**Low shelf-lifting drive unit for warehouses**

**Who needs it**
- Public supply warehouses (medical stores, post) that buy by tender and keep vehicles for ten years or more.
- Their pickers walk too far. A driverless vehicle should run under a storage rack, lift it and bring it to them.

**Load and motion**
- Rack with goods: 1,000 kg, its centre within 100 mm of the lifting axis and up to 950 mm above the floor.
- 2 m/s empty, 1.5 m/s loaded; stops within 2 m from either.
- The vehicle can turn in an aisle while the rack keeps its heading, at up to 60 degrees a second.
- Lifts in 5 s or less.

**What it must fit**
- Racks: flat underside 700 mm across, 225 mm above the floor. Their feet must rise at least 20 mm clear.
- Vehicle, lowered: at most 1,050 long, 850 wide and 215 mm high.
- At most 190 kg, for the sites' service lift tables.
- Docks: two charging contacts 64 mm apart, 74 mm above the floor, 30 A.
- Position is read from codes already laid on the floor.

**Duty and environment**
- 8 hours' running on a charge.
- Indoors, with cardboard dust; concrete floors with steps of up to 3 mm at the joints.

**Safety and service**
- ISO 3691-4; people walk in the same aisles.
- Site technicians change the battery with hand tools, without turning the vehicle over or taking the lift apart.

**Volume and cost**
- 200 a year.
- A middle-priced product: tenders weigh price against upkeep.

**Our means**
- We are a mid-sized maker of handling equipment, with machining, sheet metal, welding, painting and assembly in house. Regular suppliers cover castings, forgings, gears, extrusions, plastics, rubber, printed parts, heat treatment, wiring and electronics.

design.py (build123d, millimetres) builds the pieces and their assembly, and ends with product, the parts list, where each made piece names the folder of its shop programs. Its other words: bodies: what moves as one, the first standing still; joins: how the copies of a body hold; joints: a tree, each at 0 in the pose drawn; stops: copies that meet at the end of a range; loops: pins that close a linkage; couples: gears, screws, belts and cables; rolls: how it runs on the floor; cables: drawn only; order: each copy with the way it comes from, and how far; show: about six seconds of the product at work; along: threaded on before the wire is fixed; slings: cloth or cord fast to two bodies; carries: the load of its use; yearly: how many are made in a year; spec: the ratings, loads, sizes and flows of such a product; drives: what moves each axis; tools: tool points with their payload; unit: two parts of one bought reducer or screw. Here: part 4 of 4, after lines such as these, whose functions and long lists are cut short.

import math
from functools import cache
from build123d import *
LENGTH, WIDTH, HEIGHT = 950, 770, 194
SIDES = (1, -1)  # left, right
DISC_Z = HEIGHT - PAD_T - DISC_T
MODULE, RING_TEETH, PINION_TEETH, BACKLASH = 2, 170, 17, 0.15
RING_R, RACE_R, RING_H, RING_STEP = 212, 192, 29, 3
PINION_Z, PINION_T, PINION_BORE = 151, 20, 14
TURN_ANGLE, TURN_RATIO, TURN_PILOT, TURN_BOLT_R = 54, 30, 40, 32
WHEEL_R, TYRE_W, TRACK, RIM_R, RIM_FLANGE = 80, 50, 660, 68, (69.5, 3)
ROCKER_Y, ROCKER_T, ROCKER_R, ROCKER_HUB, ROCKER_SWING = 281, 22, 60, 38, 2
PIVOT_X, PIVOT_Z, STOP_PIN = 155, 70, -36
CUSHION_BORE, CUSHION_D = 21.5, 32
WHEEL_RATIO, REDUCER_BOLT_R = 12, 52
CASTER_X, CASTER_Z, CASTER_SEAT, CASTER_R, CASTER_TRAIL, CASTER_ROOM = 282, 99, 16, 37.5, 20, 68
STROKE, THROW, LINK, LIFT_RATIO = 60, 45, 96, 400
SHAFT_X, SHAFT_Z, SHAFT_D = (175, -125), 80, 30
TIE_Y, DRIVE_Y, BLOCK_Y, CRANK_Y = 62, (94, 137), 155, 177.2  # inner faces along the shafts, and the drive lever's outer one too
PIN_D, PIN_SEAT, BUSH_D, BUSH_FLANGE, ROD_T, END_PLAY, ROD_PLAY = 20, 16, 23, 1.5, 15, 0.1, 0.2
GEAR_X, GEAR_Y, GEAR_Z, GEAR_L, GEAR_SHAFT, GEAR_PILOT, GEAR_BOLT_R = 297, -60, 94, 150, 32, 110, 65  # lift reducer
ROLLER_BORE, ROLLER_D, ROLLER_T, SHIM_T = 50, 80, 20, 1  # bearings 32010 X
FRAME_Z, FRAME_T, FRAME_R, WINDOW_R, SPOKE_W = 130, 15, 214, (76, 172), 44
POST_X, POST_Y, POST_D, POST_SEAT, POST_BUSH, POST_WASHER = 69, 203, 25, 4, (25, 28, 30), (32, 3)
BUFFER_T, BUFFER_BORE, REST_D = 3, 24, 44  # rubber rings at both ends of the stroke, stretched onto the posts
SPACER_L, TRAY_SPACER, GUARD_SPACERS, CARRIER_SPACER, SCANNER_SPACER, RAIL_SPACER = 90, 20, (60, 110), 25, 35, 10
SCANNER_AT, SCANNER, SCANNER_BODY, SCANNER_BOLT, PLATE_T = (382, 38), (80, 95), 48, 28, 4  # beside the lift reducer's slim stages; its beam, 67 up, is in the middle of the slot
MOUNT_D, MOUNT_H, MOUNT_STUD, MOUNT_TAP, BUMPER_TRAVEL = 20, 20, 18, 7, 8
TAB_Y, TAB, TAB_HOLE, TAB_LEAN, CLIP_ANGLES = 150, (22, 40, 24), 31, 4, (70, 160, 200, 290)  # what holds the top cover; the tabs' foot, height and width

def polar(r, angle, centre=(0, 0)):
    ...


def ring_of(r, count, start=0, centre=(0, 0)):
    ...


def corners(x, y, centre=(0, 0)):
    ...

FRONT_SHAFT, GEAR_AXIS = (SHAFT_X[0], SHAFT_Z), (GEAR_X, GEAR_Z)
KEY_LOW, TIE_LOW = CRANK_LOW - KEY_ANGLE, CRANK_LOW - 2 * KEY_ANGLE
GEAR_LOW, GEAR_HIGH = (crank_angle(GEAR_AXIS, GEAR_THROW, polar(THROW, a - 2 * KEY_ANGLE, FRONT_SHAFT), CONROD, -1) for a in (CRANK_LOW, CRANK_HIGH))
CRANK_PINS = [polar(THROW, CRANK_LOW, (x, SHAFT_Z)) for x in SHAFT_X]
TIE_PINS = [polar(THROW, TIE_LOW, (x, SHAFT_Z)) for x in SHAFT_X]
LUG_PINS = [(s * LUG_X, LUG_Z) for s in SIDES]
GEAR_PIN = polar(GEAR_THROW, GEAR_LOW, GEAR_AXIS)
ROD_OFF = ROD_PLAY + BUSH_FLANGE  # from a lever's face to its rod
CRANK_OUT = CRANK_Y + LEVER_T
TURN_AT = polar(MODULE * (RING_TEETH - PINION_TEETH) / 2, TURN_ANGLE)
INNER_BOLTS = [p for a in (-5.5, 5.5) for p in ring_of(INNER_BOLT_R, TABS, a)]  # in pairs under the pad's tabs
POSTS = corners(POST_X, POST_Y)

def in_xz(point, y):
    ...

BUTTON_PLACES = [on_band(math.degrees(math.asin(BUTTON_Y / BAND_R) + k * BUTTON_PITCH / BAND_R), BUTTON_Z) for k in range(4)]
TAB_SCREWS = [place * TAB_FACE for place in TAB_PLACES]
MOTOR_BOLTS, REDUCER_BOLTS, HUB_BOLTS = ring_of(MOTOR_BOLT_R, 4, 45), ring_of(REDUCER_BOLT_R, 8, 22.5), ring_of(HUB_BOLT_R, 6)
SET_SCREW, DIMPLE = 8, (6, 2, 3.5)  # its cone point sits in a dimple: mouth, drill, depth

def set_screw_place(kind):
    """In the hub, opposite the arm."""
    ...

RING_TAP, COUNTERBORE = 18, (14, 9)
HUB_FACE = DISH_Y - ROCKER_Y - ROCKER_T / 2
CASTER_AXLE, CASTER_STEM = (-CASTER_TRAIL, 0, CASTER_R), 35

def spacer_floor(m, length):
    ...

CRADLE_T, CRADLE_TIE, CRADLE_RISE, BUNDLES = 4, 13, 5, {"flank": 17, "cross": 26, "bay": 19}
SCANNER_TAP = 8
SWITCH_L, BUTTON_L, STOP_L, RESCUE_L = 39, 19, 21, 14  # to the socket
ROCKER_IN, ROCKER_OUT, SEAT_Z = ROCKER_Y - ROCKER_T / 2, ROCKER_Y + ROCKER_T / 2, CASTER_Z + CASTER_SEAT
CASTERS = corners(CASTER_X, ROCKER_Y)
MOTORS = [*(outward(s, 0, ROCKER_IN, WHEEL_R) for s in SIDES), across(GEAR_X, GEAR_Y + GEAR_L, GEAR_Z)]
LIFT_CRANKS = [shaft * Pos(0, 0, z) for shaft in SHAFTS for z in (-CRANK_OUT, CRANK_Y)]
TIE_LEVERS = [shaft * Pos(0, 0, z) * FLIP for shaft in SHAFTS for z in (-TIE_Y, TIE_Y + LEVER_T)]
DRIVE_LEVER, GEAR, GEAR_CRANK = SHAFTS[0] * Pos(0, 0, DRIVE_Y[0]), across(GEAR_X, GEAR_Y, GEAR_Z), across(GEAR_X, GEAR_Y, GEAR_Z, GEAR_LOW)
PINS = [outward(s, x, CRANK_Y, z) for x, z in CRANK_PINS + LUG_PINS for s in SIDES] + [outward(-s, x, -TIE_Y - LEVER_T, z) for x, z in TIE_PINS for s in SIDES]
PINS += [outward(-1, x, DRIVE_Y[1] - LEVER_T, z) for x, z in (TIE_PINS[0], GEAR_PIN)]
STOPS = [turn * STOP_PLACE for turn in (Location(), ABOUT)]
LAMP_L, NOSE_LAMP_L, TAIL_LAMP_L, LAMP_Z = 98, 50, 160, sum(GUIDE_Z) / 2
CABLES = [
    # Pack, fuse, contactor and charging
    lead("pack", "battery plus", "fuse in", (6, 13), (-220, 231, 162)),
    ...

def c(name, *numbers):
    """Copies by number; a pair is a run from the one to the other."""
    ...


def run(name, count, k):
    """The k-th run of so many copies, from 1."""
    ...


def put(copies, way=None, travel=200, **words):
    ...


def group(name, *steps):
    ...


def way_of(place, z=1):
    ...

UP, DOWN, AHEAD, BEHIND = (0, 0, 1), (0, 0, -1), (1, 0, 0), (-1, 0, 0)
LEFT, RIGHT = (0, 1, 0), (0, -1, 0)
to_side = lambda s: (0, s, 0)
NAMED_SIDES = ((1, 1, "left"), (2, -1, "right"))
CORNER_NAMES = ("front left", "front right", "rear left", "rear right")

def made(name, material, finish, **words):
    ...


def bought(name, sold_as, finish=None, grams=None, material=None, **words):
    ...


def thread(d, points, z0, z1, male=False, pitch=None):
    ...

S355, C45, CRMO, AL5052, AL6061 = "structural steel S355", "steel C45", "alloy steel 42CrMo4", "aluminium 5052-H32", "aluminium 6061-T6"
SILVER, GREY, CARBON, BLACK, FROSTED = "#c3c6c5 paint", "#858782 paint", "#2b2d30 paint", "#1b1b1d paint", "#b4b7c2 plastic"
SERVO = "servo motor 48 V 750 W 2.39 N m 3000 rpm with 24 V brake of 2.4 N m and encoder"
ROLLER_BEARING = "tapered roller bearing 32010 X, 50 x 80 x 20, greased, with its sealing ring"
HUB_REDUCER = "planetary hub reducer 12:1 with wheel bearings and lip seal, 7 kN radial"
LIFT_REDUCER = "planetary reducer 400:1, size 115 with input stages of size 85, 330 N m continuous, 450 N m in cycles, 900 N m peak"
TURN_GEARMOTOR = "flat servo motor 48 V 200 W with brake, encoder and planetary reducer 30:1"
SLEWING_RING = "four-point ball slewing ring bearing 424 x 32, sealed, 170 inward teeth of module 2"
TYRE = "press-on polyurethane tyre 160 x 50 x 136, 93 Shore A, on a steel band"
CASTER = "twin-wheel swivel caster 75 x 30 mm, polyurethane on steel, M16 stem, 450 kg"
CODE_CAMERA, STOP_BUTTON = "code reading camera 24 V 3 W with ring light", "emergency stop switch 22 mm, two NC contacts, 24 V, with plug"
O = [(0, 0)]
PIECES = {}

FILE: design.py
for entry in (
    made("Base", "aluminium A356", "aluminium"), made("Top cover", "ABS", SILVER), made("Nose", "ABS", CARBON), made("Tail", "ABS", CARBON), made("Side cover", "ABS", GREY), made("Side rib", "ABS", GREY),
    made("Corner light guide", "acrylic", FROSTED), made("Nose light guide", "acrylic", FROSTED), made("Tail light", "acrylic", "#e0303c plastic"),
    made("Flank bracket", AL5052, "aluminium"), made("End bracket", AL5052, "aluminium"), made("Scanner shelf", AL5052, BLACK), made("Hub cover", AL5052, BLACK),
    made("Disc", AL6061, "#46464a paint"), made("Guard ring", AL5052, "aluminium"), made("Pad", "rubber NBR", "#2e2e2e rubber"),
    made("Rocker", "ductile iron", "#3c4046 paint"), made("Rocker pin", CRMO, "steel"), made("Wheel rim", AL6061, "aluminium"),
    made("Front shaft", CRMO, "steel"), made("Rear shaft", CRMO, "steel"), made("Lever", CRMO, "blackened steel"), made("Drive lever", CRMO, "blackened steel"), made("Reducer crank", CRMO, "blackened steel"),
    made("Bearing block", C45, "blackened steel"), made("Link pin", CRMO, "steel"), made("Lift link", S355, "zinc steel"), made("Tie rod", S355, "zinc steel"), made("Connecting rod", CRMO, "blackened steel"),
    made("Reducer bracket", S355, "zinc steel"), made("Lift frame", S355, "blackened steel"), made("Frame lug", CRMO, "blackened steel"), made("Guide post", C45, "steel"), made("Stop washer", S355, "zinc steel"),
    made("Pinion", CRMO, "steel"), made("Switch bracket", AL5052, "aluminium"), made("Power tray", AL5052, "aluminium"), made("Control tray", AL5052, "aluminium"), made("Power board", "FR4", "green"),
    made("Cover tab", AL5052, "aluminium"), made("Cover clip", "PA12", "black plastic"), made("Bellows carrier", AL5052, "aluminium"), made("Bridge", S355, "zinc steel"), made("Drive pin", CRMO, "steel"),
    made("Contact block", "acetal (POM)", "black plastic"), made("Charging contact", "copper", "nickel"), made("Scanner plate", AL5052, "aluminium"), made("Edge rail", AL5052, "aluminium"),
    bought("Servo stator", SERVO, BLACK, 1750), bought("Servo rotor", SERVO, "steel", 800), bought("Servo brake", SERVO, "#55585c paint", 650), bought("Servo encoder", SERVO, "#a82820 plastic", 150),
    bought("Servo power plug", SERVO, "black plastic", 20), bought("Servo encoder plug", SERVO, "black plastic", 8),
    bought("Crank bearing cone", ROLLER_BEARING, "steel", 250), bought("Crank bearing cup", ROLLER_BEARING, "steel", 130), bought("Crank shim", "DIN 988 shim ring 50 x 62 x 1, picked for the bearings' preload", "steel", material="spring steel"),
    bought("Set screw", "ISO 4027 set screw M8 x 10 with cone point", "blackened steel", material=CRMO, threads=thread(SET_SCREW, O, 0, -7, True)),
    bought("Hub reducer case", HUB_REDUCER, "steel", 1900), bought("Hub reducer sun", HUB_REDUCER, "steel", 100), bought("Hub reducer output", HUB_REDUCER, "steel", 1000, threads=thread(8, HUB_BOLTS, HUB_FACE, HUB_FACE - 16)),
    bought("Tyre", TYRE, "#5e2a22 plastic", 290, "TPU"), bought("Tyre band", TYRE, "steel", 340, S355),
    bought("Lift reducer case", LIFT_REDUCER, "#55585c paint", 5000, threads=thread(6, MOTOR_BOLTS, -GEAR_L, 16 - GEAR_L)),
    bought("Lift reducer sun", LIFT_REDUCER, "steel", 140), bought("Lift reducer output", LIFT_REDUCER, "steel", 2600),
    bought("Turn reducer case", TURN_GEARMOTOR, "steel", 1100, threads=thread(5, ring_of(TURN_BOLT_R, 4, 45), 0, -14)), bought("Turn reducer output", TURN_GEARMOTOR, "steel", 400),
    bought("Turn stator", TURN_GEARMOTOR, BLACK, 600), bought("Turn rotor", TURN_GEARMOTOR, "steel", 300), bought("Turn brake", TURN_GEARMOTOR, "#55585c paint", 280), bought("Turn encoder", TURN_GEARMOTOR, "#a82820 plastic", 70),
    bought("Slewing outer ring", SLEWING_RING, "steel", 5150),
    bought("Slewing gear ring", SLEWING_RING, "steel", 5900, threads=thread(8, INNER_BOLTS, RING_H + RING_STEP, RING_H + RING_STEP - RING_TAP)),
    bought("Caster stem", CASTER, "zinc steel", 480, threads=thread(16, O, CASTER_Z, CASTER_Z + CASTER_STEM, True)), bought("Caster fork", CASTER, "zinc steel", 620), bought("Caster wheel", CASTER, "#5e2a22 plastic", 1150),
    bought("Rocker bush", "flanged PTFE-lined bush 20 x 23 x 16.5", "bronze", 16, "phosphor bronze"), bought("Link bush", "flanged PTFE-lined bush 20 x 23 x 16.5", "bronze", 16, "phosphor bronze"),
    bought("Shaft bush", "flanged PTFE-lined bush 30 x 34 x 22", "bronze", 42, "phosphor bronze"), bought("Guide bush", "PTFE-lined bush 25 x 28 x 30", "bronze", 30, "phosphor bronze"),
    *(bought(name, f"DIN 471 circlip {d}", "blackened steel", material="spring steel", flexible=True) for name, d in (("Rocker circlip", 20), ("Link circlip", 20), ("Shaft circlip", 30), ("Pinion circlip", 14), ("Crank circlip", ROLLER_BORE))),
    *(bought(name, f"DIN 6885 A parallel key {size}, quenched and tempered", "steel", material=CRMO)
      for name, size in (("Lever key", "8 x 7 x 20"), ("Drive key", "8 x 7 x 40"), ("Reducer key", "10 x 8 x 50"), ("Motor key", "6 x 6 x 16"), ("Pinion key", "5 x 5 x 16"))),
    *(bought(name, f"rubber buffer ring {BUFFER_BORE} x {d} x {BUFFER_T}, 80 Shore A", "black rubber", material="rubber NBR") for name, d in (("Stop buffer", POST_WASHER[0] - 1), ("Rest buffer", REST_D))),
    bought("Bellows", "round folding bellows 548 x 576, 13 to 85 long, of rubber-coated cloth", "#1b1b1d rubber", 250, "fabric"),
    bought("Safety edge", "pressure-sensitive safety edge 24 V, 12 x 25, 660 long, with two plugs; the second is its end plug, with the 8.2 kohm terminating resistor", "black rubber", 160, "rubber EPDM"),
    bought("Upper safety edge", "pressure-sensitive safety edge 24 V, 12 x 22, 490 long, in its rail, with two plugs", "black rubber", 130, "rubber EPDM"),
    bought("Bumper mount", f"rubber-metal mount {MOUNT_D} x {MOUNT_H}, M6 stud and M6 hole, 45 Shore A", "black rubber", 20, threads=thread(6, O, 0, -MOUNT_STUD, True) + thread(6, O, MOUNT_H, MOUNT_H - MOUNT_TAP)),
    bought("Rocker cushion", f"polyurethane bush {CUSHION_BORE} x {CUSHION_D} x {ROCKER_HUB - 2}, 92 Shore A", "#b8862c plastic", material="TPU"),
    *(bought(f"{kind.capitalize()} cradle", f"screw-mount cable cradle M5 with its tie, for a bundle of {d}", "black plastic", material="PA6") for kind, d in BUNDLES.items()),
    bought("Contact washer", "copper washer 6.4 x 18 x 1.6, tinned", "tin", material="copper"),
    bought("Battery", "lithium iron phosphate battery 51.2 V 25 Ah, 50 A, 120 A for 10 s, with protection circuit, thermistors, RS485, switch input and lockable isolator", "#2c4a6e paint", 14000),
    bought("Wheel drive", "servo drive 48 V 20 A, 60 A peak, CANopen, STO, SS1, safe speed, brake output and braking chopper set to 60 V", "#30343a paint", 450),
    bought("Brake resistor", "aluminium-clad braking resistor 2 ohm 50 W, 1.5 kJ a stop, with thermal switch 150 C", "aluminium", 50),
    bought("Rescue socket", "M12 panel socket with cap, 24 V 4 A", "black plastic", 15, threads=thread(12, O, 0, -RESCUE_L, True)),
    bought("Servo drive", "servo drive 48 V 12 A, 24 A peak, CANopen, STO, SS1, brake output", "#30343a paint", 300), bought("Converter", "DC-DC converter 48 V to 24 V 200 W", "aluminium", 300),
    bought("Radio", "Wi-Fi client 24 V 5 W with two antennas", "#d8d8d4 plastic", 200), bought("Speaker", "loudspeaker 8 ohm 3 W", "black plastic", 50),
    bought("Contactor", "sealed DC contactor 100 A, coil 24 V 4 W, with precharge and mirror contact", "black plastic", 220), bought("Main fuse", "bolt-down fuse 100 A 80 V in its holder", "black plastic", 70),
    bought("Computer", "fanless vehicle computer 24 V 15 W with gyro, CAN, Ethernet and digital outputs", "#30343a paint", 520), bought("Safety controller", "two-channel safety controller 24 V 4 W with speed monitoring", "#e2b814 plastic", 220),
    bought("Scanner", "safety laser scanner 24 V 6 W, 80 x 80 x 95, PL d, protective field to 5 m", "#101012 plastic", 800, threads=thread(5, corners(SCANNER_BOLT, SCANNER_BOLT), 0, SCANNER_TAP)),
    bought("Camera", CODE_CAMERA, BLACK, 170), bought("Camera dome", CODE_CAMERA, "#d6d8d8 plastic", 20),
    bought("Proximity switch", "inductive proximity switch M12 x 1, 24 V, with plug", "nickel", 25, threads=thread(12, O, 0, -SWITCH_L, True)),
    bought("Push button", "metal push button 22 mm, 24 V, with plug", "#c8c8cc paint", 30, threads=thread(22, O, 0, -16, True, 1)),
    bought("Stop switch", STOP_BUTTON, "black plastic", 35, threads=thread(22, O, 0, -14, True, 1)), bought("Stop mushroom", STOP_BUTTON, "#a81c24 plastic", 10),
    bought("Panel nut", "ring nut M22 x 1", "nickel", 6, threads=thread(22, O, 0, 4, False, 1)),
    *(bought(f"{name} lamp strip", f"LED strip 24 V {watts} W, {length} long, with plugs", "white plastic", grams) for name, watts, length, grams in (("Corner", 1, LAMP_L, 4), ("Nose", 0.6, NOSE_LAMP_L, 3), ("Tail", 2, TAIL_LAMP_L, 8))),
    bought("Cable lug", "crimp cable lug 10 mm2, M6", "tin", 6, "copper"),
    *(bought(name, f"hexagon spacer M{m} x {length}, male-female", "zinc steel", material="free-cutting steel 11SMnPb30", threads=thread(m, O, 0, -2 * m, True) + thread(m, O, length, spacer_floor(m, length)))
      for name, m, length in (("Long spacer", 5, SPACER_L), ("Guard spacer", 5, GUARD_SPACERS[0]), ("Rear guard spacer", 5, GUARD_SPACERS[1]),
                              ("Carrier spacer", 4, CARRIER_SPACER), ("Tray spacer", 4, TRAY_SPACER), ("Scanner spacer", 5, SCANNER_SPACER), ("Rail spacer", 5, RAIL_SPACER))),
    bought("Tab screw", "ISO7380 M5x10", "blackened steel"),
    *(bought(name, standard) for standard, names in {
        "ISO4762 M4x12": ["Unit screw"], "ISO4762 M5x6": ["Index screw"], "ISO4762 M5x70": ["Contact block screw"], "ISO4762 M6x20": ["Motor screw", "Hub reducer screw"], "ISO4762 M6x16": ["Contact screw"],
        "ISO4762 M8x16": ["Battery screw"], "ISO4762 M8x20": ["Wheel screw"], "ISO4762 M8x25": ["Lug screw", "Flange screw"], "ISO4762 M8x30": ["Bridge screw"], "ISO4762 M8x35": ["Ring screw"], "ISO4762 M8x45": ["Block screw"], "ISO4762 M10x30": ["Reducer screw"],
        "ISO7380 M3x8": ["Board screw"], "ISO7380 M4x10": ["Tray screw", "Carrier screw"], "ISO7380 M4x40": ["Camera screw", "Case screw"], "ISO7380 M5x10": ["Cover screw", "Scanner screw"], "ISO7380 M6x10": ["Mount screw"], "ISO7380 M5x12": ["Cradle screw"], "ISO7380 M5x16": ["Bracket screw"], "ISO7380 M8x16": ["Stop washer screw"],
        "ISO10642 M5x25": ["Turn screw"], "ISO10642 M8x25": ["Disc screw"], "ISO10642 M10x25": ["Post screw"], "ISO4032 M16": ["Caster nut"], "ISO4035 M12x1": ["Switch nut"],
        "ISO7089 M16": ["Caster washer"], "ISO2338 10x24": ["Bracket dowel"], "ISO2338 8x20": ["Ring dowel"], "ISO2338 8x24": ["Bridge dowel"], "STANDOFF M3x8": ["Standoff"], "CLINCH M4": ["Clinch nut"], "CLINCH M5": ["Tab nut"]}.items() for name in names),
):
    PIECES |= entry

# The pins, what each is pressed into, and the rod that runs on it; the last is part of the reducer's crank
PIN_COPIES = c("Link pin", (1, 12)) + ["Drive pin-1", "Reducer crank-1"]
PIN_SEATS = c("Lever", (1, 4)) + c("Frame lug", (1, 4)) + c("Lever", (5, 8)) + c("Drive lever")
PIN_RODS = 2 * c("Lift link", (1, 4)) + 2 * c("Tie rod", 1, 2) + 2 * c("Connecting rod")
ROD_BODIES = dict(zip(c("Lift link", (1, 4)) + c("Tie rod", 1, 2) + c("Connecting rod"), [f"{name} link" for name in CORNER_NAMES] + ["left tie rod", "right tie rod", "connecting rod"]))
bushes_of = lambda name: [f"Link bush-{k}" for k, holder in enumerate(PIN_RODS, 1) if holder == name]
pinned = lambda *numbers: c("Link pin", *numbers) + c("Link circlip", *numbers)
servo = lambda k: [f"Servo {part}-{k}" for part in ("stator", "brake", "encoder", "power plug", "encoder plug")]
caster = lambda k: [f"Caster {part}-{k}" for part in ("stem", "fork", "wheel")]
on_shaft = lambda k: (2 * k - 1, 2 * k, 2 * k + 3, 2 * k + 4)
TURN_FIXED = ["Turn reducer case-1", "Turn stator-1", "Turn brake-1", "Turn encoder-1"]

BODIES = {"frame": []}
for k, s, side in NAMED_SIDES:
    BODIES[f"{side} rocker"] = [f"{name}-{k}" for name in ("Rocker", "Rocker cushion", "Hub reducer case", "Caster stem", "Caster washer", "Caster nut")] + servo(k) + run("Rocker bush", 2, k) + run("Motor screw", 4, k) + run("Hub reducer screw", 8, k)
    BODIES[f"{side} wheel"] = [f"{name}-{k}" for name in ("Hub reducer output", "Wheel rim", "Tyre", "Tyre band")] + run("Wheel screw", 6, k)
    BODIES[f"{side} rotor"] = [f"Servo rotor-{k}", f"Motor key-{k}", f"Hub reducer sun-{k}"]
for k, name in enumerate(CORNER_NAMES, 1):
    BODIES[f"{name} caster"], BODIES[f"{name} caster wheel"] = c("Caster fork", k), c("Caster wheel", k)
for k, name in ((1, "Front"), (2, "Rear")):
    BODIES[f"{name.lower()} shaft"] = c(f"{name} shaft") + [copy for piece in ("Lever", "Lever key", "Set screw") for copy in c(piece, *on_shaft(k))] + run("Shaft circlip", 2, k) + pinned(2 * k - 1, 2 * k, 2 * k + 7, 2 * k + 8)
BODIES["front shaft"] += ["Drive lever-1", "Drive key-1", "Set screw-9", "Drive pin-1", "Link circlip-13"]
BODIES |= {body: [name, *bushes_of(name)] for name, body in ROD_BODIES.items()}
BODIES |= {
    "reducer crank": ["Lift reducer output-1", "Reducer crank-1", "Reducer key-1", "Link circlip-14", "Crank shim-1", "Crank circlip-1", *c("Crank bearing cone", 1, 2)],
    "lift rotor": ["Servo rotor-3", "Motor key-3", "Lift reducer sun-1"],
    "lift frame": ["Lift frame-1", "Slewing outer ring-1", "Camera-2", "Camera dome-2", "Hub cover-1", "Proximity switch-3", "Switch nut-5", *TURN_FIXED, *pinned((5, 8)), *c("Lug screw", (1, 8)), *c("Ring screw", (1, 12)), *c("Ring dowel", 1, 2), *c("Camera screw", (5, 8)),
                   "Bellows carrier-1", "Bay cradle-4", "Cradle screw-14",
                   *(copy for name in ("Frame lug", "Guide post", "Post screw", "Rest buffer", "Stop buffer", "Stop washer", "Stop washer screw", "Turn screw", "Carrier spacer", "Carrier screw") for copy in c(name, (1, 4)))],
    "turntable": ["Slewing gear ring-1", "Disc-1", "Pad-1", "Index screw-1", *c("Disc screw", (1, 12)), *c("Ring dowel", 3, 4)],
    "pinion": ["Turn reducer output-1", "Pinion-1", "Pinion key-1", "Pinion circlip-1"],
    "turn rotor": ["Turn rotor-1"],
}


def hinge(name, on_body, place, axis, moves=None, **words):
    return {"name": name, "type": "hinge", "on": on_body, "moves": moves or name, "at": list(place), "axis": list(axis), **words}


LINK_Y, TIE_ROD_Y, CONROD_Y = CRANK_OUT + ROD_OFF + ROD_T / 2, TIE_Y - ROD_OFF - ROD_T / 2, -DRIVE_Y[1] - ROD_OFF - ROD_T / 2
JOINTS, LOOPS = [], []
for k, s, side in NAMED_SIDES:
    JOINTS += [hinge(f"{side} rocker", "frame", (PIVOT_X, s * ROCKER_Y, PIVOT_Z), LEFT, range=[-ROCKER_SWING, ROCKER_SWING], holds_by="load"),
               hinge(f"{side} wheel", f"{side} rocker", (0, s * TRACK / 2, WHEEL_R), LEFT), hinge(f"{side} rotor", f"{side} rocker", (0, s * ROCKER_IN, WHEEL_R), LEFT)]
for name, (x, y) in zip(CORNER_NAMES, CASTERS):
    JOINTS += [hinge(f"{name} caster", f"{name.split()[1]} rocker" if x > 0 else "frame", (x, y, CASTER_Z - 9), UP), hinge(f"{name} caster wheel", f"{name} caster", (x - CASTER_TRAIL, y, CASTER_R), LEFT)]
JOINTS += [
    hinge("lift crank", "frame", in_xz(GEAR_AXIS, GEAR_Y), LEFT, "reducer crank", range=[0, GEAR_LOW - GEAR_HIGH]),
    hinge("lift rotor", "frame", in_xz(GEAR_AXIS, GEAR_Y + GEAR_L), LEFT),
    {"name": "lift", "type": "slide", "on": "frame", "moves": "lift frame", "at": [*POSTS[0], FRAME_Z], "axis": list(UP), "range": [0, STROKE]},
    *(hinge(f"{name} shaft", "frame", (x, 0, SHAFT_Z), LEFT) for name, x in zip(("front", "rear"), SHAFT_X)),
    hinge("connecting rod", "reducer crank", in_xz(GEAR_PIN, CONROD_Y), LEFT),
    hinge("turntable", "lift frame", (0, 0, DISC_Z), UP), hinge("pinion", "lift frame", (*TURN_AT, PINION_Z), UP), hinge("turn rotor", "lift frame", (*TURN_AT, FRAME_Z - 57), UP),
]

LOOPS.append({"between": ["connecting rod", "front shaft"], "at": list(in_xz(TIE_PINS[0], CONROD_Y)), "axis": list(LEFT)})
for k, s, side in NAMED_SIDES:
    JOINTS.append(hinge(f"{side} tie rod", "front shaft", in_xz(TIE_PINS[0], s * TIE_ROD_Y), LEFT))
    LOOPS.append({"between": [f"{side} tie rod", "rear shaft"], "at": list(in_xz(TIE_PINS[1], s * TIE_ROD_Y)), "axis": list(LEFT)})
    for end, low, high in zip(("front", "rear"), CRANK_PINS, LUG_PINS):
        JOINTS.append(hinge(f"{end} {side} link", f"{end} shaft", in_xz(low, s * LINK_Y), LEFT))
        LOOPS.append({"between": [f"{end} {side} link", "lift frame"], "at": list(in_xz(high, s * LINK_Y)), "axis": list(LEFT)})

pairs = lambda a, b, how: [[x, y, how] for x, y in zip(a, b * len(a) if len(b) == 1 else b)]
twice = lambda copies: [copy for copy in copies for _ in SIDES]
GUIDE_COPIES = c("Corner light guide", (1, 4))
# Every screw, spacer and nut is locked: by threadlocker in metal, by a nylon patch beside plastics
JOINS = [
    *pairs(c("Side rib", 1, 2), c("Side cover", 1, 2), "glue"), *pairs(GUIDE_COPIES, 2 * c("Side cover", 1, 2), "glue"), *pairs(c("Corner lamp strip", (1, 4)), GUIDE_COPIES, "glue"),
    *pairs(c("Flank bracket", (1, 4)), twice(c("Side cover", 1, 2)), "glue"), *pairs(c("End bracket", (1, 4)), twice(["Nose-1", "Tail-1"]), "glue"),
    ["Tail light-1", "Tail-1", "glue"], ["Tail lamp strip-1", "Tail light-1", "glue"], *pairs(["Guard ring-1", "Bellows carrier-1"], ["Bellows-1"], "glue"),
    *pairs(c("Nose light guide", 1, 2), ["Nose-1"], "glue"), *pairs(c("Nose lamp strip", 1, 2), c("Nose light guide", 1, 2), "glue"), *pairs(c("Safety edge", 1, 2), ["Base-1"], "glue"),
    *pairs(c("Upper safety edge", 1, 2), ["Scanner shelf-1", "Edge rail-1"], "glue"), *pairs(c("Rocker cushion", 1, 2), c("Rocker", 1, 2), "press"),
    *pairs(c("Cover tab", 1, 2) + c("Cover clip", (1, 4)), ["Top cover-1"], "glue"), *pairs(c("Cover clip", (1, 4)), ["Guard ring-1"], "snap"),
    *pairs(c("Crank bearing cup", 1, 2), ["Reducer bracket-1"], "press"), *pairs(c("Crank bearing cone", 1, 2), ["Reducer crank-1"], "press"),
    ["Crank circlip-1", "Reducer crank-1", "snap"],
    ["Pad-1", "Disc-1", "glue"],  # by its ring only: the tabs fold back from the disc's screws
    *pairs(c("Tyre band", 1, 2), c("Wheel rim", 1, 2), "press"), *pairs(c("Rocker bush", (1, 4)), twice(c("Rocker", 1, 2)), "press"), *pairs(c("Guide bush", (1, 4)), ["Base-1"], "press"),
    *pairs(c("Shaft bush", (1, 5)), c("Bearing block", (1, 5)), "press"), *pairs(c("Link bush", (1, 14)), PIN_RODS, "press"), *pairs(PIN_COPIES, PIN_SEATS, "press"),
    *pairs(c("Link circlip", (1, 14)), PIN_COPIES, "snap"), *pairs(c("Rocker circlip", (1, 4)), c("Rocker pin", (1, 4)), "snap"),
    *pairs(c("Shaft circlip", (1, 4)), twice(["Front shaft-1", "Rear shaft-1"]), "snap"), ["Pinion circlip-1", "Turn reducer output-1", "snap"],
    *pairs(c("Bracket dowel", 1, 2) + c("Bridge dowel", (1, 4)), ["Base-1"], "press"), *pairs(c("Ring dowel", (1, 4)), twice(["Slewing outer ring-1", "Slewing gear ring-1"]), "press"),
    # Self-clinching: the sheet flows into their undercuts
    *pairs(c("Standoff", (1, 4)), ["Power tray-1"], "press"), *pairs(c("Clinch nut", (1, 4)), ["Control tray-1"], "press"), *pairs(c("Tab nut", 1, 2), c("Cover tab", 1, 2), "press"),
]


def keyed_motor(k):
    return group(f"motor {k}", put([*servo(k), f"Servo rotor-{k}"]), put(c("Motor key", k), tuple(MOTORS[k - 1].x_axis.direction), 20))


def rocker_steps(k, s, side):
    out, inward = to_side(s), to_side(-s)
    bushes = run("Rocker bush", 2, k)
    return [
        keyed_motor(k), group(f"{side} wheel", put(c("Wheel rim", k)), put(c("Tyre", k) + c("Tyre band", k), inward, 60)),
        group(f"{side} drive", put(c("Rocker", k)), put(c("Rocker cushion", k), out, 45), put(bushes[:1], RIGHT, 25), put(bushes[1:], LEFT, 25),
              put([f"Hub reducer {part}-{k}" for part in ("case", "sun", "output")], out, 30), put(run("Hub reducer screw", 8, k), out, 60),
              put([f"@motor {k}"], inward, 50), put(run("Motor screw", 4, k), inward, 160), put([f"@{side} wheel"], out, 60), put(run("Wheel screw", 6, k), out, 30),
              put(caster(k), DOWN, 60), put(c("Caster washer", k), UP, 30), put(c("Caster nut", k), UP, 30)),
        put([f"@{side} drive"], UP), put(run("Rocker pin", 2, k), out, 130), put(run("Rocker circlip", 2, k), path=[[0, -s * 6, 0], [0, 0, 120]]),
    ]


def with_pin(number):
    """A lever or lug with its pin pressed in: a link pin from the rod's side, the drive pin from behind."""
    holder, pin = PIN_SEATS[number - 1], PIN_COPIES[number - 1]
    return group(holder.lower(), put([holder]), put([pin], way_of(PINS[number - 1], -1 if pin == "Drive pin-1" else 1), 70))


def with_bushes(name):
    way = way_of(PINS[PIN_RODS.index(name)], -1)
    return group(name.lower(), put([name]), put(bushes_of(name), way, 20))


def shaft_steps(k, name):
    key_way, steps, benches = in_xz(polar(1, KEY_LOW), 0), [put(c(f"{name} shaft"))], []

    def keyed(key_copy, pin, screw, place, kind, s):
        benches.append(with_pin(pin))
        steps.extend([put([key_copy], key_way, 20), put([f"@{PIN_SEATS[pin - 1].lower()}"], to_side(s), 170), put(c("Set screw", screw), way_of(place * set_screw_place(kind)), 20)])

    def bearing(n, s, travel):
        benches.append(group(f"block {n}", put(c("Bearing block", n)), put(c("Shaft bush", n), to_side(s), 25)))
        steps.append(put([f"@block {n}"], to_side(s), travel))

    if k == 2:
        bearing(5, 1, 220)
    for j, s, _ in NAMED_SIDES:
        n = 2 * k - 2 + j
        keyed(f"Lever key-{n + 4}", n + 8, n + 4, TIE_LEVERS[n - 1], "lever", s)
        if (k, s) == (1, -1):
            keyed("Drive key-1", 13, 9, DRIVE_LEVER, "drive", s)
        bearing(n, s, 60)
        keyed(f"Lever key-{n}", n, n, LIFT_CRANKS[n - 1], "lever", s)
        steps.append(put(c("Shaft circlip", n), to_side(s), 10))
    return [*benches, group(f"{name.lower()} shaft", *steps), put([f"@{name.lower()} shaft"], UP), put(c("Block screw", (1, 4) if k == 1 else (5, 10)), UP)]


def fit_rod(name):
    """A rod slides onto its two pins, and their circlips follow."""
    way, clips = way_of(PINS[PIN_RODS.index(name)]), [copy.replace("bush", "circlip") for copy in bushes_of(name)]
    return [with_bushes(name), put([f"@{name.lower()}"], path=[[21.5 * v for v in way], [0, 0, 200]]), put(clips, path=[[19 * v for v in way], [0, 0, 200]])]


def flank_steps(k, s, side):
    inward = to_side(-s)
    return [group(f"{side} flank", put(c("Side cover", k)), put(c("Side rib", k), inward, 20), put(GUIDE_COPIES[k - 1::2], inward, 40), put(c("Corner lamp strip", k), BEHIND, 20), put(c("Corner lamp strip", k + 2), AHEAD, 20),
                  put(run("Flank bracket", 2, k), inward, 80)), put([f"@{side} flank"], to_side(s), 150), put(run("Bracket screw", 2, k), UP)]


def panel_steps(copies, nut_number, place):
    return [put(copies, way_of(place), 40), put(c("Panel nut", nut_number), way_of(place, -1), 40)]


# For service the last steps are undone, with the robot on the floor and the disc in place: two screws free the top cover, and behind the tail, the edge rail and the contacts the battery slides out
ORDER = [
    put(["Base-1"]), put(c("Guide bush", (1, 4)) + c("Bracket dowel", 1, 2) + c("Bridge dowel", (1, 4)), UP), put(["Safety edge-1"], AHEAD, 40), put(["Safety edge-2"], BEHIND, 40),
    *(put(caster(k), DOWN, 130) for k in (3, 4)), put(c("Caster washer", 3, 4), UP, 40), put(c("Caster nut", 3, 4), UP, 40),
    put([copy for name in ("Servo drive", "Wheel drive", "Brake resistor") for copy in c(name, 1, 2)] + ["Computer-1", "Radio-1", "Speaker-1", "Contactor-1", "Main fuse-1"], UP),
    put(c("Unit screw", (1, 16)) + c("Case screw", (1, 6)), UP), put(c("Bumper mount", (1, 8)), UP),
    *(step for side in NAMED_SIDES for step in rocker_steps(*side)), put(c("Bridge", 1, 2), UP), put(c("Bridge screw", (1, 4)), UP),
    put(c("Flank cradle", (1, 6)) + c("Cross cradle", (1, 4)) + c("Bay cradle", (1, 3)), UP), put(c("Cradle screw", (1, 13)), UP),
    *shaft_steps(1, "Front"), *shaft_steps(2, "Rear"), *fit_rod("Tie rod-1"), *fit_rod("Tie rod-2"),
    group("switches", put(["Switch bracket-1"]), put(c("Proximity switch", 1, 2), RIGHT, 50), put(c("Switch nut", 1, 3), LEFT, 40), put(c("Switch nut", 2, 4), RIGHT, 40)),
    put(["@switches"], UP), put(c("Unit screw", 17, 18), UP),
    put(["Camera-1", "Camera dome-1"], UP), put(c("Camera screw", (1, 4)), UP),
    keyed_motor(3), group("lift reducer", put([f"Lift reducer {part}-1" for part in ("case", "sun", "output")]), put(["Reducer key-1"], in_xz(polar(-1, GEAR_LOW), 0), 20)),
    group("crank", put(["Reducer crank-1"]), put(["Crank bearing cone-2"], LEFT, 90)),
    group("lift gearmotor", put(["Reducer bracket-1"]), *(put(c("Crank bearing cup", k), to_side(s), 90) for k, s, _ in NAMED_SIDES),
          put(["@crank"], RIGHT, 110), put(["Crank bearing cone-1"], LEFT, 90), put(["Crank shim-1"], LEFT, 30), put(["Crank circlip-1"], LEFT, 30), put(["@lift reducer"], LEFT, 80), put(c("Flange screw", (1, 4)), LEFT, 160),
          put(["@motor 3"], LEFT, 50), put(run("Motor screw", 4, 3), LEFT, 160)),
    put(["@lift gearmotor"], UP), put(c("Reducer screw", (1, 4)), UP), *fit_rod("Connecting rod-1"),
    put(c("Tray spacer", (1, 8)) + c("Rail spacer", 1, 2) + c("Long spacer", 1, 2) + c("Scanner spacer", (1, 3)), UP),
    group("power tray", put(["Power tray-1"]), put(c("Standoff", (1, 4)), DOWN, 20)), group("control tray", put(["Control tray-1"]), put(c("Clinch nut", (1, 4)), DOWN, 20)),
    put(["@power tray"], UP), put(["@control tray"], UP), put(c("Tray screw", (1, 8)), UP),
    put(["Power board-1", "Converter-1", "Safety controller-1"], UP), put(c("Board screw", (1, 4)) + c("Tray screw", 9, 10) + c("Case screw", 7, 8), UP),
    group("scanner", put(["Scanner-1"]), put(["Scanner plate-1"], DOWN, 20), put(c("Scanner screw", (1, 4)), DOWN, 20)), put(["@scanner"], UP), put(c("Scanner screw", (5, 7)), UP),
    group("shelf", put(["Scanner shelf-1"]), put(["Upper safety edge-1"], DOWN, 20), put(["Rescue socket-1"], AHEAD, 40), put(["Switch nut-6"], BEHIND, 40)),
    put(["@shelf"], UP), put(c("Cover screw", 5, 6), UP),
    *(with_pin(number) for number in range(5, 9)),
    group("lift frame", put(["Lift frame-1"]), put([f"@frame lug-{k}" for k in range(1, 5)], UP, 40), put(c("Lug screw", (1, 8)), DOWN, 40), put(c("Guide post", (1, 4)), DOWN, 20), put(c("Post screw", (1, 4)), UP, 40),
          put(c("Rest buffer", (1, 4)), DOWN, 120),
          put([*TURN_FIXED, "Turn rotor-1", "Turn reducer output-1"], DOWN, 60), put(c("Turn screw", (1, 4)), UP, 40), put(["Pinion key-1"], (*polar(1, TURN_ANGLE), 0), 20), put(["Pinion-1"], UP, 30), put(["Pinion circlip-1"], UP, 10),
          put(["Slewing outer ring-1", "Slewing gear ring-1"], UP, 50), put(c("Ring dowel", 1, 2), DOWN, 30), put(c("Ring screw", (1, 12)), UP, 50), put(c("Ring dowel", 3, 4), UP, 20),
          put(["Proximity switch-3"], UP, 60), put(["Switch nut-5", "Bay cradle-4"], UP, 40), put(["Cradle screw-14"], UP, 40), put(c("Carrier spacer", (1, 4)), UP, 40),
          put(["Camera-2", "Camera dome-2"], UP, 50), put(["Hub cover-1"], UP, 30), put(c("Camera screw", (5, 8)), UP, 50)),
    put(["@lift frame"], UP), *(step for name in c("Lift link", (1, 4)) for step in fit_rod(name)), put(c("Stop buffer", (1, 4)), DOWN, 20), put(c("Stop washer", (1, 4)), DOWN, 20), put(c("Stop washer screw", (1, 4)), DOWN, 30),
    put(c("Guard spacer", 1, 2) + c("Rear guard spacer", 1, 2), UP), put(["Guard ring-1"], UP, 60), put(c("Cover screw", (1, 4)), UP, 40), put(["Bellows-1"], UP, 50), put(["Bellows carrier-1"], UP, 40), put(c("Carrier screw", (1, 4)), UP, 40),
    group("disc", put(["Disc-1"]), put(["Index screw-1"], DOWN, 30)), put(["@disc"], UP, 50), put(c("Disc screw", (1, 12)), UP, 40), put(["Pad-1"], UP, 20),
    put(["Battery-1"], BEHIND, 260), put(c("Battery screw", (1, 4)), UP),
    group("contacts", put(["Contact block-1"]), put(c("Charging contact", 1, 2), BEHIND, 30), put(c("Contact washer", 1, 2), AHEAD, 20), put(c("Cable lug", 1, 2), AHEAD, 20), put(c("Contact screw", 1, 2), AHEAD, 30)),
    put(["@contacts"], UP), put(c("Contact block screw", 1, 2), UP),
    group("rail", put(["Edge rail-1"]), put(["Upper safety edge-2"], DOWN, 20)), put(["@rail"], BEHIND, 100), put(c("Cover screw", 7, 8), UP),
    group("nose", put(["Nose-1"]), put(c("End bracket", 1, 2), BEHIND, 60), put(c("Nose light guide", 1, 2), AHEAD, 40), put(c("Nose lamp strip", 1, 2), BEHIND, 30),
          *(step for k, place in enumerate(BUTTON_PLACES, 1) for step in panel_steps(c("Push button", k), k, place)), *panel_steps(["Stop switch-1", "Stop mushroom-1"], 5, STOPS[0])),
    group("tail", put(["Tail-1"]), put(c("End bracket", 3, 4), AHEAD, 60), put(["Tail light-1"], BEHIND, 30), put(["Tail lamp strip-1"], AHEAD, 30), *panel_steps(["Stop switch-2", "Stop mushroom-2"], 6, STOPS[1])),
    *(step for side in NAMED_SIDES for step in flank_steps(*side)),
    put(["@nose"], AHEAD), put(["@tail"], BEHIND), put(c("Mount screw", (1, 8)), UP),
    *(group(f"tab {k}", put(c("Cover tab", k)), put(c("Tab nut", k), way_of(place, -1), 10)) for k, place in enumerate(TAB_SCREWS, 1)),
    group("top cover", put(["Top cover-1"]), put(["@tab 1", "@tab 2"], DOWN, 50), *(put(c("Cover clip", k), path=[[*polar(5, angle), 0], [0, 0, -40]]) for k, angle in enumerate(CLIP_ANGLES, 1))),
    put(["@top cover"], UP, 70), put(c("Tab screw", 1, 2), AHEAD, 120),
]

PAYLOAD = 1000
LIFT_TURN = GEAR_LOW - GEAR_HIGH

product = {
    "name": "MK3 warehouse drive unit robot",
    "yearly": 200,
    "pieces": PIECES,
    "bodies": BODIES,
    "joins": JOINS,
    "joints": JOINTS,
    "loops": LOOPS,
    "stops": [*({"joint": f"{side} rocker", "at": way * ROCKER_SWING, "between": [f"Rocker cushion-{k}", f"Rocker pin-{2 * k}"]} for k, s, side in NAMED_SIDES for way in SIDES),
              {"joint": "lift", "at": 0, "between": ["Rest buffer-1", "Base-1"]}, {"joint": "lift", "at": STROKE, "between": ["Stop buffer-1", "Base-1"]}],
    "couples": [*({"follows": f"{side} rotor", "drive": f"{side} wheel", "ratio": WHEEL_RATIO, "between": [f"Hub reducer sun-{k}", f"Hub reducer output-{k}"], "unit": True} for k, s, side in NAMED_SIDES),
                {"follows": "lift rotor", "drive": "lift crank", "ratio": LIFT_RATIO, "between": ["Lift reducer sun-1", "Lift reducer output-1"], "unit": True},
                {"follows": "pinion", "drive": "turntable", "ratio": RING_TEETH / PINION_TEETH, "between": ["Pinion-1", "Slewing gear ring-1"]},
                {"follows": "turn rotor", "drive": "pinion", "ratio": TURN_RATIO, "between": ["Turn rotor-1", "Turn reducer output-1"], "unit": True}],
    # Motor torque x ratio x efficiency; the lift is rated by its reducer, and held to that by its drive
    "drives": [*({"joint": f"{side} wheel", "by": [f"Servo stator-{k}", f"Servo rotor-{k}"], "rated": 27, "peak": 80, "speed": 1440, "brake": True} for k, s, side in NAMED_SIDES),
               {"joint": "lift crank", "by": ["Servo stator-3", "Servo rotor-3"], "rated": 450, "peak": 900, "speed": 45, "brake": True},
               {"joint": "turntable", "by": ["Turn stator-1", "Turn rotor-1"], "rated": 160, "peak": 400, "speed": 60, "brake": True}],
    "tools": [{"on": "Disc-1", "at": [0, 0, HEIGHT], "payload_kg": PAYLOAD}],
    "rolls": {"along": list(AHEAD), "wheels": [["left wheel", "Tyre-1"], ["right wheel", "Tyre-2"], *([f"{name} caster wheel", f"Caster wheel-{k}"] for k, name in enumerate(CORNER_NAMES, 1))]},
    "carries": [{"on": ["Pad-1"], "newtons": PAYLOAD * 9.81}],
    "slings": [["Bellows-1", "frame", "lift frame"]],
    "cables": CABLES,
    "order": ORDER,
    "show": [{"move": {"roll": 600}, "seconds": 1}, {"move": {"lift crank": LIFT_TURN}, "seconds": 4}, {"move": {"turntable": 90, "roll": 1200}, "seconds": 2}, {"move": {"lift crank": 0}, "seconds": 4}],
    "spec": {"size": [LENGTH, WIDTH, HEIGHT], "grams": 165000, "volts": 51.2, "run_hours": 8},
}
